**Product**
A capo for the classical guitar: a small clamp that holds all six strings down against the neck behind one fret.

**Who needs it and why**
- Players and teachers with nylon-string guitars, whose fingerboards are wide and flat.
- Too little force makes strings buzz and too much pulls them sharp, so players want to set the force themselves.

**Must fit**
- Necks 50 to 58 mm wide and 21 to 24 mm thick, fingerboard included, at frets one to seven.
- Open strings stand up to 4 mm above the board, pressed strings about 2 mm. The outer strings lie at least 4 mm in from the edges.

**Use**
- Clamp force finely adjustable up to 40 N, by finger and thumb, without tools. It must stay as set.
- On or off in 5 seconds.
- 100 N across the jaws, from careless tightening, must not bend it for good.
- Off the guitar, the jaws stay open and don't flap, whichever way it is held. Nothing drops off.
- Only soft material may touch the lacquered neck.
- 20,000 fittings, with sweaty hands.

**Size and mass**
- Fits a case pocket of 80 x 80 x 25 mm.
- 50 g at most, so that the neck doesn't feel heavy.

**Business**
- 50,000 a year.
- Factory cost of 5 euros at most, tooling included.
- Bought hardware in ISO metric sizes.

**The maker**
- A maker of small metal instrument accessories.
- Tools may have one moving core at most.
- Assembly is by hand, with a bench press and glue.

# The design

**What the neck asks of the jaws**

A 21 mm neck with its strings pressed down needs a gap of 21 + 2 = 23 mm. A 24 mm neck with open strings needs 24 + 4 = 28 mm to slip in. I aim for about 20 to 30 mm at the middle of the jaw, which leaves room for soft pads and tolerances. The working load is 40 N and the overload 100 N, both taken at the middle of the string pad.

**Setting the force**

A spring clip is quick, but its spring fixes the force and the player can't trim it. A strap sets force only in steps. A screw sets it finely and holds it, so the question is how the screw acts.

A screw that pushes straight on the neck needs a stroke as long as the jaw travel, nearly 11 mm, or 15 turns of M4. It also puts the knob behind the middle of the neck, where the thumb plays. I let the screw push a pivoted arm instead. The screw acts 13.5 mm from the pivot, and the clamp force has a lever of 29 mm. A screw stroke of 5.0 mm then moves the jaw from 30.6 to 19.8 mm, about 2.2 times as far. Freeing a neck takes 2 mm of gap, or 2 / 2.2 / 0.7 = 1.3 turns.

The price is a higher screw force: 40 x 29 / 13.5 = 86 N. With greased M4 at a friction of 0.15, the thread takes 86 N x 0.42 mm = 36 N mm. On a 20 mm knob that is about 2 N from each finger. The lead angle is 3.6 degrees and the friction angle on the thread's sloping flanks 9.8, so the screw doesn't turn back.

**A hook that is stiff and light**

The fixed jaw is a hook: a string bar, a corner, a side arm and a tail that carries screw and pivot. Glass-filled nylon would be cheap, but at 10 GPa against 71 it bends about seven times as far as aluminium, and the outer string could buzz. Zinc casts well, but the two castings hold about 9 cm³, which is 59 g in zinc and 24 g in aluminium. The 50 g limit settles it: A380 aluminium.

The bar is 11 mm wide and deepens from about 3 mm at the tip to 5.4 mm at the root, as the bending moment grows. At 100 N the root sees 100 x 32 / 53 mm³ = 60 MPa. The side arm is about 6 mm deep and sees much the same. The inner corner concentrates this to an estimated 100 MPa, against a yield of 160.

**An arm around the tail**

The arm straddles the tail with two 2.4 mm cheeks, so the pivot pin is loaded in double shear. The arm's inner side is a curve of R30 that cradles the neck. Its heel ends the throat about 57 mm from the bar's tip, so the neck meets rubber before it can reach the metal corner.

The pin is tight over 8.4 mm of the frame and the cheeks turn on its ends. Their holes are 2.2 mm, because a coiled pin springs open again where it leaves the frame.

**A hard tip on a soft casting**

The arm tilts under the screw, so the screw's tip is a sphere of R6. At 86 N it presses with about 1800 MPa (contact radius 0.15 mm), which would sink into aluminium. A 5 mm disc of hard stainless strip, 0.4 mm thick, takes the contact. The arm's floor is cast 9 degrees aslant, so that it lies within about 4 degrees of square on the necks in the brief.

**Stroke under a low knob**

The knob's lower face stands only 1.2 mm above the boss when the screw is 0.9 mm in from its open stop. A solid knob would land after 1.7 turns. I cup it underneath, 17.5 mm across and 3.2 mm deep, so that it sinks over the boss. Closing ends after 4.1 mm, when the screw's head lands on the boss. Opening ends 0.9 mm the other way, when the arm's floor meets the boss's underside.

**No flapping, and a braked screw**

A torsion spring around the pivot pin lifts the arm against the screw's tip. Arm and pad weigh about 9 g at 21 mm from the pivot, a moment of 1.9 N mm. The spring gives an estimated 7.5 to 13.5 N mm over the travel. A second pin, tight in the arm, catches its long leg. A nylon patch in the thread brakes the screw if it is wound back past the stop.

**Pads**

The string pad is EPDM rubber, 5.7 mm thick, with about 65 mm of flat face for the flat fingerboard. A rib on the bar, 8 mm wide and 0.7 mm high, keys it. The neck pad is 1.7 mm of the same rubber.

**Making 50,000 within 5 euros**

Each 10,000 euros of tooling adds 0.20 euros a capo in the first year, so dies pay; milling two hooked shapes from solid doesn't fit the price.

- **Frame:** pressure die cast, parted in its middle plane with 1.5 degrees of draft. The rib and the spring's seat draw along the pull, so the die needs no moving core. The thread is tapped straight into the casting, which saves a steel insert.
- **Arm:** die cast with the one permitted moving core, for the channel between the cheeks.
- Both castings are drilled, tumbled and painted, with the holes masked.
- **Pads:** compression moulded, the neck pad to the arm's curve so that its glue isn't peeled.
- **Knob:** turned from 6061 bar, knurled and anodised.
- **Screw:** cold headed, thread rolled, hardened and blackened.
- **Disc and spring:** blanked from strip; coiled from 0.5 mm wire.
- **Bought:** two identical ISO 8748 coiled pins, 2 x 16. They grip plain drilled holes.

**Order of assembly**

1. Press the screw's head into the knob.
2. Glue the disc into the arm and press in the anchor pin.
3. Lay the spring in the frame's seat.
4. Slide the arm on, its anchor pin riding over the spring's long leg.
5. Press in the pivot pin through cheek, frame, coil and cheek.
6. Grease the screw and run it in.
7. Glue on both pads, then run the full travel.

**Check against the brief**

- **Necks:** met. The gap runs from 19.8 to 30.6 mm. A 58 mm neck stands 1 to 2 mm past the bar's tip, but its outer string is under the pad. A narrow neck should be left 1 to 3 mm short of wedging at the heel.
- **40 N by finger and thumb:** met by calculation while the screw is greased; a dry thread turns harder.
- **Stays as set:** met for the screw by the lead angle, not shown for the force, because the rubber pads relax under load. The loss from 40 N has to be measured before release, and a rubber that relaxes less chosen if it is heard.
- **5 seconds:** to be tested; about 1.3 turns.
- **100 N without bending:** met on estimate at the frame's inner corner, 100 MPa against 160; to be tested. The boss's foot, the arm's floor and the pin's bending beside the spring's seat still need their sums. The screw's tip may press a shallow dimple in the disc.
- **Open, no flapping, nothing drops off:** the first two are met on estimate against the screw, with 7.5 N mm over 1.9. The cheeks keep up to 0.2 mm of pivot play, and the patch's grip is to be tested. About 5 turns past the stop the patch leaves the boss and the screw can come out; it needs a catch, which isn't in the model yet.
- **Soft contact:** met; whether the rubber marks lacquer is to be tested.
- **20,000 fittings and sweat:** to be tested.
- **Pocket:** met, 70 x 70 x 20 mm, and under 80 mm with the screw wound well out.
- **Mass:** met, about 35 g.
- **Cost:** not costed, so 5 euros isn't shown; pieces, handwork and tooling have to be priced. The tapped casting, the coreless frame die and the shared pin serve it.
- **ISO hardware, one moving core, bench assembly:** met.

Besides the missing catch, one fault stays open and one trade-off remains. A very hard twist of 0.25 N m gives about 250 / 0.45 = 555 N at the screw (0.42 mm for the thread and 0.03 for the tip's friction) and 258 N on the neck. That yields the skin of the inner corner, perhaps also of the side arm, the boss's foot and the arm's floor, and may leave the jaws slightly wider. As 0.1 N m already gives 100 N, either the knob must slip above that or these sections must grow, unless the buyer rules out harder twists; that question is still to be put. At the shut stop only about 4 mm of thread is engaged, the cost of a low boss.

design.py (build123d, millimetres) builds the pieces and their assembly, and ends with product, the parts list, where each made piece names the folder of its shop programs. Its other words: bodies: what moves as one, the first standing still; joins: how the copies of a body hold; joints: a tree, each at 0 in the pose drawn; stops: copies that meet at the end of a range; followers: pushed along until they touch; springs: their two ends; order: each copy with the way it comes from, and how far; show: about six seconds of the product at work; stands: false if it is held, hung or bolted down; comes_out: pulls right out; yearly: how many are made in a year; spec: the ratings, loads, sizes and flows of such a product.

FILE: design.py
"""Screw-adjusted capo for a classical guitar.

Frame, neck arm and neck pad share one origin, where the screw leaves the boss:
Y runs along the screw, Z along the pins, and the castings part at Z = 0.
"""
from math import asin, atan2, cos, degrees, pi, radians, sqrt, tan

from build123d import *


DRAFT, CORE_DRAFT, CORE_R = 1.5, 5, 0.5
BOND_LINE = 0.1

# Pins: ISO 8748 coiled spring pins, 2 x 16. The pivot pin is tight in the frame and the cheeks turn on its ends;
# the anchor pin is tight in the arm. Drawn as tubes of their fitted size
PIN_D, PIN_BORE, PIN_END_D, PIN_MOUTH = 2, 1, 1.7, 2.4
PIN_L, PIN_LEAD, PIVOT_BORE = 16, 0.7, 2.2  # the bore clears the pin's ends, which spring open past the frame
PIVOT, ANCHOR = Vector(13.5, -6.4), Vector(-5.9, -3.9)

# Frame; the plane BAR starts at the tip of the pad's seat, with x along the bar
BAR_TIP, BAR_ANGLE = (-22.6, -60.3), 37.5
BAR = Plane(Pos(BAR_TIP) * Rot(Z=BAR_ANGLE))
FRAME_W = 11
FRAME_EDGE, BAR_ROOT, BAR_DEPTH = 0.6, 64, 5.4
END_DEPTH, END_LEAN, END_R, END_RISE = 2.6, 10, 1.8, 0.4
BAR_SECTIONS = [  # place along the bar, depth, radius of the back
    (-1, END_DEPTH, 1.4), (12, 3.6, 2.4), (25, 4.4, 3.2), (38, 5, 3.3),
    (51, 5.3, 1.9), (60, BAR_DEPTH, 0.8), (BAR_ROOT, BAR_DEPTH, FRAME_EDGE)]
INNER_CORNER, INNER_R, SIDE_INNER = 67.4, 1.5, (22, -13.3)
OUTER_CORNER, OUTER_R, SIDE_OUTER = 73.9, 5.3, (26, -8.8)
BOSS_NOSE, BOSS_THROAT, BOSS_BACK, BOSS_STEP, BOSS_EDGE = -5.3, -3.8, 6.1, 1.2, 0.3
BOSS_H, BOSS_CHIN, BOSS_HEEL = 4.75, -3, Vector(14, -3.9)
BOSS_R, BOSS_FOOT_R, BOSS_FOOT_Y, BOSS_TOE_Y = 7.8, 1.5, -3.3, -4.3
TAIL_END, TAIL_BELLY, TAIL_ROOT = Vector(2.8, -4.8), (8.2, -7.95), (13, -9.9)
SHOULDER = Vector(13.9, -3.5)  # cut down to clear the knob's rim by 0.5
RIB_START, RIB_CORNER, RIB_LEAN, RIB_H, RIB_W, RIB_R = 3, 67.5, 18, 0.7, 8, 3.4

# Neck arm; outlines are corners as (x, y, radius)
ARM_W = 16.4
ARM_EDGE, ARM_END_R = 0.8, 1.1
NECK_APEX, NECK_R = Vector(-1.8, -2.7), 30
FINGER_ANGLE, FINGER_L, HEEL_ANGLE, HEEL_L = 208.5, 34.7, -33, 22.7
ARM_BACK = [(-33.4, -17.2, ARM_END_R), (-20, -8.3, 150), (-1.2, 0.8, 15), (9, -1.6, 30),
            (18.2, -5.3, ARM_END_R), (16.3, -7.4, 2.8), (16.3, -10.4, 2.8), (18.4, -12, 1.5)]
FLOOR_Y, FLOOR_TILT, CHANNEL_TOP = -5.6, 9, 20  # the floor is square to the screw on a usual neck
FLOOR = Plane(Pos(Y=FLOOR_Y) * Rot(Z=-FLOOR_TILT) * Rot(X=-90))
FLOOR_FRONT, FLOOR_BACK = 3.7, 4
FLOOR_START, FLOOR_END = FLOOR.from_local_coords((-FLOOR_FRONT, 0)), FLOOR.from_local_coords((FLOOR_BACK, 0))
CHANNEL = [(-9.5, CHANNEL_TOP, 0), (-7.5, -0.3, 1), (-4.3, -2.6, 1), (FLOOR_START.X, FLOOR_START.Y, 0.6),
           (FLOOR_END.X, FLOOR_END.Y, 1), (7.5, -8.2, 10), (11.2, -9.9, 20),
           (15.6, -12.6, 1), (15.8, -16, 0), (20, -16, 0), (20, CHANNEL_TOP, 0)]
CHANNEL_W = FRAME_W + 0.65  # at the pivot; draft and paint leave 0.2 to 0.4 of side play
SLOT_Y, SLOT_W = -5.7, 1.7
SLOT = [(-10.5, CHANNEL_TOP, 0), (-8.3, SLOT_Y, 0.6), (FLOOR_END.X, SLOT_Y, 0), (FLOOR_END.X, CHANNEL_TOP, 0)]
DISC_D, DISC_T, DISC_SEAT_DRAFT = 5, 0.4, 15

STRING_PAD_L, STRING_PAD_T, STRING_PAD_EDGE, STRING_PAD_LEAN = 67.3, 5.7, 1, 16
NECK_PAD_FINGER, NECK_PAD_HEEL, NECK_PAD_T, NECK_PAD_R, NECK_PAD_EDGE = 34, 21.5, 1.7, 0.6, 0.5
STRING_PAD_W, NECK_PAD_W = 10.5, 14.5

# Knob
KNOB_D, KNOB_H, KNOB_GAP = 20, 7.7, 1.2
RIM_H, RIM_CHAMFER, RIM_EDGE, DOME_D = 5.8, 0.4, 0.2, 18
KNURL_PITCH, KNURL_ROW, KNURL_DEPTH = 1.1, 1.4, 0.3
DOME_R = (DOME_D ** 2 / 4 + (KNOB_H - RIM_H) ** 2) / (2 * (KNOB_H - RIM_H))
CUP_D, CUP_H = 17.5, 3.2  # sinks over the boss
SOCKET_D, SOCKET_H, SOCKET_LEAD = 5.5, 3.2, 0.2

# Screw: ISO metric M4 x 0.7, hardened to class 10.9; thread and tip run in lithium grease
THREAD_D, PITCH = 4, 0.7
STROKE = 4.1  # until the head lands on the boss
BLANK_D, RELIEF_D, THREAD_MOUTH, TIP_R = 3.55, 3.1, 4.3, 6
HEAD_D, HEAD_EDGE = SOCKET_D + 0.02, 0.2  # its knurl is rolled up 0.15 larger and bites into the knob
PILOT_D, PILOT_H = SOCKET_D - 0.1, 0.8  # plain, starts the head square in its socket
HEAD_H = KNOB_GAP + CUP_H + SOCKET_H - STROKE
TIP_H, TIP_LEAD = TIP_R - sqrt(TIP_R ** 2 - BLANK_D ** 2 / 4), 0.1
TIP_Y = FLOOR_Y + TIP_R / cos(radians(FLOOR_TILT)) - TIP_R
SHANK_L = STROKE - TIP_Y
THREAD_END = SHANK_L - PITCH
# A nylon patch in the thread brakes the opened screw with 20 N mm, and has left the boss when a neck is clamped
PATCH_START, PATCH_L = 1, 2 * PITCH  # from the tip

# Return spring: the short leg bears in the frame's slot, the long leg under the anchor pin
WIRE_D, COIL_R, COIL_PITCH, COILS, COIL_PLAY = 0.5, 1.45, 0.55, 3, 0.1
SHORT_LEG, LONG_LEG, SHORT_LEG_ANGLE, PRELOAD = 4, 21, 145, 30
SPAN = ANCHOR - PIVOT
LONG_LEG_ANGLE = degrees(atan2(SPAN.Y, SPAN.X) + asin((COIL_R + (PIN_D + WIRE_D) / 2) / SPAN.length))
WRAP = 360 * COILS + LONG_LEG_ANGLE - SHORT_LEG_ANGLE
COIL_L = COIL_PITCH * WRAP / 360
SHORT_TIP = Vector(COIL_R, -SHORT_LEG)
LONG_TIP = Vector(COIL_R, LONG_LEG, -COIL_L).rotate(Axis.Z, WRAP)
POCKET_R, POCKET_DEPTH = COIL_R + WIRE_D / 2 + COIL_PLAY, 2.4  # centres the coil on the bore
LEG_SLOT_W = 1.5
LANE_DEPTH, LANE_L, LANE_OPEN, LANE_SHUT = 0.8, 20, -4.5, 20  # wider than the long leg's swing
SPRING_AT = Pos(PIVOT) * Pos(Z=POCKET_DEPTH - COIL_PLAY - (FRAME_W + WIRE_D) / 2) * Rot(Z=SHORT_LEG_ANGLE - 90)

# Pose and travel; the arm stops 1.3 turns back, and the screw can then be wound out against its patch
UPRIGHT, ALONG_SCREW = Pos(Z=61.5) * Rot(X=90), Rot(X=-90)
KNOB_OUT, KNOB_OPEN, KNOB_SHUT = -9 * 360, -1.5 * 360, round(360 * STROKE / PITCH)
ARM_OPEN, ARM_SHUT = -3.5, 17.2
CLAMP_NEWTONS, CLAMP_LEVER, HARD_TWIST = 40, 29, 0.25  # N, mm, N m


def slope(angle):
    return tan(radians(angle))


def on_bar(along, up):
    return BAR.from_local_coords((along, up))


def outline(corners):
    """A face from corners (x, y, radius)."""
    with BuildSketch(mode=Mode.PRIVATE) as sketch:
        Polygon(*[corner[:2] for corner in corners], align=None)
        for x, y, radius in corners:
            if radius:
                fillet(sketch.vertices().sort_by_distance((x, y, 0))[0], radius)
    return sketch.face()


def drafted(face, width):
    """A slab with draft to both sides of the parting plane."""
    with BuildPart(mode=Mode.PRIVATE) as slab:
        extrude(face, width / 2)
        draft(slab.faces().filter_by(Plane.XY, reverse=True), Plane.XY, DRAFT)
        mirror(about=Plane.XY)
    return slab.part


def side_edges(part):
    sides = part.faces().sort_by(Axis.Z)
    return sides[0].edges() + sides[-1].edges()


def bar_section(along, depth, back_r):
    half, lean = FRAME_W / 2, FRAME_W / 2 * slope(DRAFT)
    return Plane(on_bar(along, 0), x_dir=(0, 0, -1), z_dir=BAR.x_dir) * outline([
        (0, 0, 0), (-half, -lean, FRAME_EDGE), (-half, lean - depth, back_r),
        (0, -depth, 0), (half, lean - depth, back_r), (half, -lean, FRAME_EDGE)])


def string_bar():
    """The tapered bar, whose round back fades out toward the corner."""
    lean = END_DEPTH * slope(END_LEAN)
    with BuildPart(mode=Mode.PRIVATE) as bar:
        loft([bar_section(*row) for row in BAR_SECTIONS])
        rounded_end = outline([(-lean, END_DEPTH, 0), (lean, END_RISE - END_DEPTH, END_R),
                               (OUTER_CORNER, -5 * BAR_DEPTH, 0), (OUTER_CORNER, END_DEPTH, 0)])
        add(BAR * drafted(rounded_end, 2 * FRAME_W), mode=Mode.INTERSECT)
    return bar.part


def pad_rib(play=0):
    """The rib that keys the string pad and sweeps up to brace the corner; with play, its groove in the pad."""
    top, corner = RIB_H + play, RIB_CORNER - play
    side = outline([(RIB_START - RIB_H - play, -RIB_H, 0), (RIB_START - play, top, CORE_R), (corner, top, RIB_R),
                    (corner - STRING_PAD_T * slope(RIB_LEAN), top + STRING_PAD_T, 0),
                    (corner, top + STRING_PAD_T, 0), (corner, -RIB_H, 0)])
    return drafted(side, RIB_W + 2 * play)


def boss():
    """The screw's nut: its underside stops the opened arm, and its round heel braces the tail inside the knob's cup."""
    fall = slope(FLOOR_TILT - ARM_OPEN)
    side = outline([(BOSS_NOSE, 0, BOSS_EDGE),  # rounded lip
                    (BOSS_THROAT, -BOSS_STEP, CORE_R), (BOSS_CHIN, -BOSS_H - BOSS_CHIN * fall, BOSS_EDGE),
                    (BOSS_HEEL.X, -BOSS_H - BOSS_HEEL.X * fall, 0), (BOSS_HEEL.X, BOSS_HEEL.Y, 0),
                    (BOSS_BACK, -BOSS_STEP, CORE_R), (BOSS_BACK, 0, BOSS_EDGE)])
    heel = outline([(0, BOSS_H, 0), (BOSS_R, BOSS_H, 0), (BOSS_R, BOSS_FOOT_Y, BOSS_FOOT_R),
                    (BOSS_HEEL.X, BOSS_TOE_Y, 0), (BOSS_R, -2 * BOSS_H, 0), (0, -2 * BOSS_H, 0)])
    with BuildPart(mode=Mode.PRIVATE) as nut:
        add(drafted(side, FRAME_W))
        revolve(heel, Axis.Y, mode=Mode.INTERSECT)
    return nut.part


def spring_pocket():
    """A round seat for the coil and a slot for the short leg, both inside the frame's edges, and the long leg's lane."""
    back = Plane(Pos(PIVOT) * Pos(Z=-FRAME_W / 2))
    with BuildPart(mode=Mode.PRIVATE) as room:
        with BuildSketch(back.offset(POCKET_DEPTH)):
            Circle(POCKET_R)
        extrude(amount=-2 * POCKET_DEPTH, taper=-CORE_DRAFT)
        with BuildSketch(back.offset(POCKET_DEPTH)):
            with Locations(Rot(Z=SHORT_LEG_ANGLE) * Pos(-SHORT_LEG / 2, (LEG_SLOT_W - WIRE_D) / 2 - COIL_R)):
                SlotCenterToCenter(SHORT_LEG, LEG_SLOT_W)
        extrude(amount=-2 * POCKET_DEPTH, taper=-CORE_DRAFT)
        with BuildSketch(back.offset(LANE_DEPTH)):
            Polygon(*[Vector(x, POCKET_R - COIL_PLAY / 2).rotate(Axis.Z, LANE_OPEN) for x in (0, -LANE_L)],
                    *[Vector(x, COIL_R - WIRE_D).rotate(Axis.Z, LANE_SHUT) for x in (-LANE_L, 0)], align=None)
        extrude(amount=-2 * LANE_DEPTH, taper=-CORE_DRAFT)
    return room.part


def make_frame(drilled=True):
    inner, outer = on_bar(INNER_CORNER, 0), on_bar(OUTER_CORNER, -BAR_DEPTH)
    with BuildPart() as frame:
        # corner, side arm and tail
        with BuildSketch(mode=Mode.PRIVATE) as hook:
            with BuildLine():
                Polyline(inner, on_bar(BAR_ROOT - INNER_R, 0), on_bar(BAR_ROOT - INNER_R, -BAR_DEPTH), outer)
                ThreePointArc(outer, SIDE_OUTER, SHOULDER)
                Polyline(SHOULDER, (TAIL_END.X, SHOULDER.Y), TAIL_END, TAIL_BELLY, TAIL_ROOT)
                ThreePointArc(TAIL_ROOT, SIDE_INNER, inner)
            make_face()
            fillet(hook.vertices().sort_by_distance(inner)[0], INNER_R)
            fillet(hook.vertices().sort_by_distance(outer)[0], OUTER_R)
        add(drafted(hook.face(), FRAME_W))
        fillet(side_edges(frame), FRAME_EDGE)
        # string bar, on the corner's squared end
        with Locations(BAR.location):
            Box(2 * BAR_ROOT, 3 * BAR_DEPTH, 2 * FRAME_W, mode=Mode.SUBTRACT)
        add(string_bar())
        add(BAR * pad_rib())
        add(boss())
        add(spring_pocket(), mode=Mode.SUBTRACT)
        if drilled:
            with Locations(Pos(PIVOT) * Pos(Z=FRAME_W / 2)):
                CounterSinkHole(PIN_D / 2, PIN_MOUTH / 2, FRAME_W, 90)
            with Locations(Plane.ZX):
                CounterSinkHole(THREAD_D / 2, THREAD_MOUTH / 2, BOSS_H + PITCH, 90)
    return frame.part


def neck_curve(finger_l, heel_l, end_r=0, inset=0):
    """Corners of the curve that cradles the neck, from the heel to the finger."""
    finger, heel = (Vector(1, 0).rotate(Axis.Z, angle) for angle in (FINGER_ANGLE, HEEL_ANGLE))
    finger_in, heel_in = finger.rotate(Axis.Z, 90), heel.rotate(Axis.Z, -90)
    mitre = (finger_in + heel_in) / (1 + finger_in.dot(heel_in))
    corners = [(heel * heel_l + heel_in * inset, end_r), (mitre * inset, NECK_R - inset),
               (finger * finger_l + finger_in * inset, end_r)]
    return [(NECK_APEX.X + point.X, NECK_APEX.Y + point.Y, radius) for point, radius in corners]


def trough(corners, width):
    """A core that is drawn out along Y; the width holds at the pivot's height."""
    wall = [(y, width / 2 + (y - PIVOT.Y) * slope(DRAFT)) for y in (-CHANNEL_TOP, CHANNEL_TOP)]
    with BuildPart(mode=Mode.PRIVATE) as room:
        extrude(outline(corners), ARM_W / 2, both=True)
        with BuildSketch(Plane.YZ):
            Polygon(*wall, *[(y, -z) for y, z in reversed(wall)], align=None)
        extrude(amount=FINGER_L, both=True, mode=Mode.INTERSECT)
        fillet(side_edges(room), CORE_R)
    return room.part


def channel():
    """The room between the arm's cheeks, with a slot for the spring's long leg and the seat of the wear disc."""
    with BuildPart(mode=Mode.PRIVATE) as room:
        add(trough(CHANNEL, CHANNEL_W))
        add(Pos(Z=(SLOT_W - CHANNEL_W) / 2) * trough(SLOT, SLOT_W))
        with BuildSketch(FLOOR.offset(-DISC_T)):
            Circle(DISC_D / 2 + BOND_LINE)
        extrude(amount=2 * DISC_T, taper=-DISC_SEAT_DRAFT)
    return room.part


def make_neck_arm(drilled=True):
    with BuildPart() as arm:
        add(drafted(outline(ARM_BACK + neck_curve(FINGER_L, HEEL_L, ARM_END_R)), ARM_W))
        fillet(side_edges(arm), ARM_EDGE)
        add(channel(), mode=Mode.SUBTRACT)
        if drilled:
            for pin, bore in ((PIVOT, PIVOT_BORE), (ANCHOR, PIN_D)):
                with Locations(pin), Locations(Pos(Z=ARM_W / 2), Rot(X=180) * Pos(Z=ARM_W / 2)):
                    CounterSinkHole(bore / 2, PIN_MOUTH / 2, ARM_W / 2, 90)
    return arm.part


def make_neck_pad():
    back = neck_curve(NECK_PAD_FINGER, NECK_PAD_HEEL, inset=-ARM_EDGE)
    face = neck_curve(NECK_PAD_FINGER, NECK_PAD_HEEL, NECK_PAD_R, NECK_PAD_T)
    with BuildPart() as pad:
        extrude(outline(back + face[::-1]), NECK_PAD_W / 2, both=True)
        fillet(side_edges(pad), NECK_PAD_EDGE)
        add(drafted(outline(ARM_BACK + neck_curve(FINGER_L, HEEL_L)), ARM_W), mode=Mode.SUBTRACT)
    return pad.part


def make_string_pad():
    tip, root = -STRING_PAD_T * slope(END_LEAN), STRING_PAD_L - STRING_PAD_T * slope(STRING_PAD_LEAN)
    with BuildPart() as pad:
        side = outline([(0, 0, 0), (STRING_PAD_L, 0, INNER_R), (root, STRING_PAD_T, 0), (tip, STRING_PAD_T, 0)])
        extrude(side, STRING_PAD_W / 2, both=True)
        fillet(pad.faces().sort_by(Axis.Y)[-1].edges(), STRING_PAD_EDGE)
        add(pad_rib(BOND_LINE), mode=Mode.SUBTRACT)
    return pad.part


def knurl():
    """A drum of diamond points, in rows that are set off by half a pitch."""
    teeth, step = round(pi * KNOB_D / KNURL_PITCH), KNURL_ROW / 2
    rows = int(RIM_H / step) + 5

    def point(column, row):
        radius = KNOB_D / 2 - KNURL_DEPTH * ((column + row) % 2)
        return Vector(radius, 0, (row - 0.5) * step).rotate(Axis.Z, 180 * column / teeth)

    faces = [Face(Wire.make_polygon([point(column, row) for column in range(2 * teeth)])) for row in (0, rows)]
    for column in range(2 * teeth):
        for row in range(column % 2, rows + 1, 2):
            faces += [Face(Wire.make_polygon([point(column, row), point(column + side, row), point(column, row + up)]))
                      for side in (-1, 1) for up in (-1, 1) if 0 <= row + up <= rows]
    return Solid(Shell(faces))


def make_knob():
    with BuildPart() as knob:
        with BuildSketch(Plane.XZ) as half:
            with BuildLine():
                Polyline((0, KNOB_H), (0, 0), (KNOB_D / 2, 0), (KNOB_D / 2, RIM_H), (DOME_D / 2, RIM_H))
                RadiusArc((0, KNOB_H), (DOME_D / 2, RIM_H), DOME_R)
            make_face()
            chamfer(half.vertices().sort_by_distance((KNOB_D / 2, 0, 0))[0], RIM_EDGE)
            chamfer(half.vertices().sort_by_distance((KNOB_D / 2, RIM_H, 0))[0], RIM_CHAMFER)
        revolve(axis=Axis.Z)
        add(knurl(), mode=Mode.INTERSECT)
        with Locations(Rot(X=180)):
            Hole(CUP_D / 2, CUP_H)
        with Locations(Pos(Z=CUP_H) * Rot(X=180)):
            CounterSinkHole(SOCKET_D / 2, SOCKET_D / 2 + SOCKET_LEAD, SOCKET_H, 90)
    return knob.part


def make_screw():
    top = SHANK_L + HEAD_H
    with BuildPart() as screw:
        with BuildSketch(Plane.XZ) as half:
            with BuildLine():
                RadiusArc((BLANK_D / 2, TIP_H), (0, 0), TIP_R)
                Polyline((BLANK_D / 2, TIP_H), (THREAD_D / 2, TIP_H + TIP_LEAD), (THREAD_D / 2, THREAD_END),
                         (RELIEF_D / 2, THREAD_END), (RELIEF_D / 2, SHANK_L), (HEAD_D / 2, SHANK_L),
                         (HEAD_D / 2, top - PILOT_H), (PILOT_D / 2, top - PILOT_H), (PILOT_D / 2, top), (0, top), (0, 0))
            make_face()
            for corner in ((HEAD_D / 2, SHANK_L, 0), (PILOT_D / 2, top, 0)):
                chamfer(half.vertices().sort_by_distance(corner)[0], HEAD_EDGE)
        revolve(axis=Axis.Z)
    return screw.part


def make_wear_disc():
    with BuildPart() as disc:
        with BuildSketch():
            Circle(DISC_D / 2)
        extrude(amount=DISC_T)
    return disc.part


def make_spring():
    with BuildPart() as spring:
        with BuildLine():
            coil = mirror(Helix(COIL_PITCH, COIL_L, COIL_R, mode=Mode.PRIVATE), Plane.XY).edge()
        with BuildSketch(Plane(coil @ 0, z_dir=coil % 0)):
            Circle(WIRE_D / 2)
        sweep(is_frenet=True)
        long_end, short_end = spring.faces().filter_by(GeomType.PLANE).sort_by(Axis.Z)
        extrude(short_end, SHORT_LEG, dir=(SHORT_TIP - coil @ 0).normalized())
        extrude(long_end, LONG_LEG, dir=(LONG_TIP - coil @ 1).normalized())
    return spring.part


def make_pin():
    with BuildPart() as pin:
        with BuildSketch(Plane.XZ):
            Polygon((PIN_BORE / 2, 0), (PIN_D / 2, 0), (PIN_D / 2, PIN_L / 2 - PIN_LEAD),
                    (PIN_END_D / 2, PIN_L / 2), (PIN_BORE / 2, PIN_L / 2), align=None)
            mirror(about=Plane.XZ)
        revolve(axis=Axis.Z)
    return pin.part


def placed(location):
    return list((UPRIGHT * location).position)


if __name__ == "__main__":
    pin = make_pin()
    assembly = Compound(children=[
        UPRIGHT * make_frame(),  # Frame-1
        UPRIGHT * BAR.location * make_string_pad(),  # String pad-1
        UPRIGHT * make_neck_arm(),  # Neck arm-1
        UPRIGHT * make_neck_pad(),  # Neck pad-1
        UPRIGHT * FLOOR.offset(-DISC_T).location * make_wear_disc(),  # Wear disc-1
        UPRIGHT * Pos(PIVOT) * pin,  # Pin-1
        UPRIGHT * Pos(ANCHOR) * pin,  # Pin-2
        UPRIGHT * SPRING_AT * make_spring(),  # Spring-1
        UPRIGHT * Pos(Y=TIP_Y) * ALONG_SCREW * make_screw(),  # Screw-1
        UPRIGHT * Pos(Y=KNOB_GAP) * ALONG_SCREW * make_knob(),  # Knob-1
    ])

product = {
    "name": "Classical guitar capo",
    "yearly": 50000,

    "pieces": {
        "Frame": {"folder": "frame", "material": "aluminium A380", "finish": "black paint",
                  "threads": [{"male": False, "d": THREAD_D, "pitch": PITCH, "from": [0, 0, 0], "to": [0, -BOSS_H, 0]}]},
        "Neck arm": {"folder": "neck_arm", "material": "aluminium A380", "finish": "black paint"},
        "String pad": {"folder": "string_pad", "material": "rubber EPDM", "finish": "black rubber"},
        "Neck pad": {"folder": "neck_pad", "material": "rubber EPDM", "finish": "black rubber"},
        "Knob": {"folder": "knob", "material": "aluminium 6061-T6", "finish": "black anodised"},
        "Screw": {"folder": "screw", "material": "bolt steel 23MnB4", "finish": "blackened steel",
                  "threads": [{"male": True, "d": THREAD_D, "pitch": PITCH, "from": [0, 0, TIP_H], "to": [0, 0, THREAD_END]}]},
        "Wear disc": {"folder": "wear_disc", "material": "stainless spring steel 301", "finish": "stainless steel"},
        "Spring": {"folder": "spring", "material": "stainless spring steel 301", "finish": "stainless steel"},
        "Pin": {"bought": "coiled spring pin ISO 8748 2 x 16", "material": "spring steel",
                "finish": "blackened steel", "grams": 0.3}},
    "bodies": {"frame": ["Frame-1", "String pad-1", "Pin-1", "Spring-1"],  # the spring's long leg swings too
               "arm": ["Neck arm-1", "Neck pad-1", "Wear disc-1", "Pin-2"],
               "knob": ["Screw-1", "Knob-1"]},
    "joins": [["String pad-1", "Frame-1", "glue"], ["Neck pad-1", "Neck arm-1", "glue"],
              ["Wear disc-1", "Neck arm-1", "glue"], ["Pin-1", "Frame-1", "press"],
              ["Pin-2", "Neck arm-1", "press"], ["Screw-1", "Knob-1", "press"]],
    "joints": [{"name": "knob", "type": "screw", "on": "frame", "moves": "knob", "at": placed(Pos()), "axis": [0, 0, -1],
                "pitch": PITCH, "range": [KNOB_OUT, KNOB_SHUT], "comes_out": True},
               {"name": "arm", "type": "hinge", "on": "frame", "moves": "arm", "at": placed(Pos(PIVOT)), "axis": [0, -1, 0],
                "range": [ARM_OPEN, ARM_SHUT]}],
    "followers": [{"joint": "arm", "between": ["Wear disc-1", "Screw-1"], "toward": -1}],
    "stops": [{"joint": "knob", "at": KNOB_SHUT, "between": ["Screw-1", "Frame-1"]},
              {"joint": "arm", "at": ARM_OPEN, "between": ["Neck arm-1", "Frame-1"]}],
    "springs": [{"copy": "Spring-1", "from": ["frame", placed(SPRING_AT * Pos(SHORT_TIP))],
                 "to": ["arm", placed(SPRING_AT * Pos(LONG_TIP))]}],
    "order": [{"put": ["Frame-1"]},
              {"put": ["Spring-1"], "from": [0, 1, 0], "travel": 10},
              {"group": "arm", "steps": [{"put": ["Neck arm-1"]}, {"put": ["Wear disc-1"], "from": [0, 0, 1], "travel": 15},
                                         {"put": ["Pin-2"], "from": [0, -1, 0], "travel": 20}]},
              {"put": ["@arm"], "from": [-1, 0, 0], "travel": 25},  # the anchor pin slides on over the spring's long leg
              {"put": ["Pin-1"], "from": [0, -1, 0], "travel": 20},
              {"group": "thumbscrew", "steps": [{"put": ["Knob-1"]}, {"put": ["Screw-1"], "from": [0, 0, -1], "travel": 15}]},
              {"put": ["@thumbscrew"], "from": [0, 0, 1], "travel": 15},
              {"put": ["String pad-1"], "from": [-1, 0, 0.4], "travel": 15},
              {"put": ["Neck pad-1"], "from": [-0.3, 0, -1], "travel": 8}],
    "show": [{"move": {"knob": KNOB_OPEN}, "seconds": 1}, {"move": {"knob": KNOB_SHUT}, "seconds": 3},
             {"move": {"knob": 0}, "seconds": 2.5}],
    "stands": False,
    "spec": {"size": [70, 20, 70],
             "work": [{"drive": "knob", "by": "finger", "out": "arm", "travel": ARM_SHUT - ARM_OPEN,
                       "newtons": CLAMP_NEWTONS * CLAMP_LEVER}],
             "loads": [{"on": "String pad-1", "newtons": CLAMP_NEWTONS, "way": [-BAR.y_dir.X, 0, -BAR.y_dir.Y],
                        "at": placed(Pos(on_bar(BAR_ROOT / 2, STRING_PAD_T)))},
                       {"on": "Neck pad-1", "newtons": CLAMP_NEWTONS, "way": [BAR.y_dir.X, 0, BAR.y_dir.Y]},
                       {"joint": "knob", "newton_metres": HARD_TWIST}]},
}
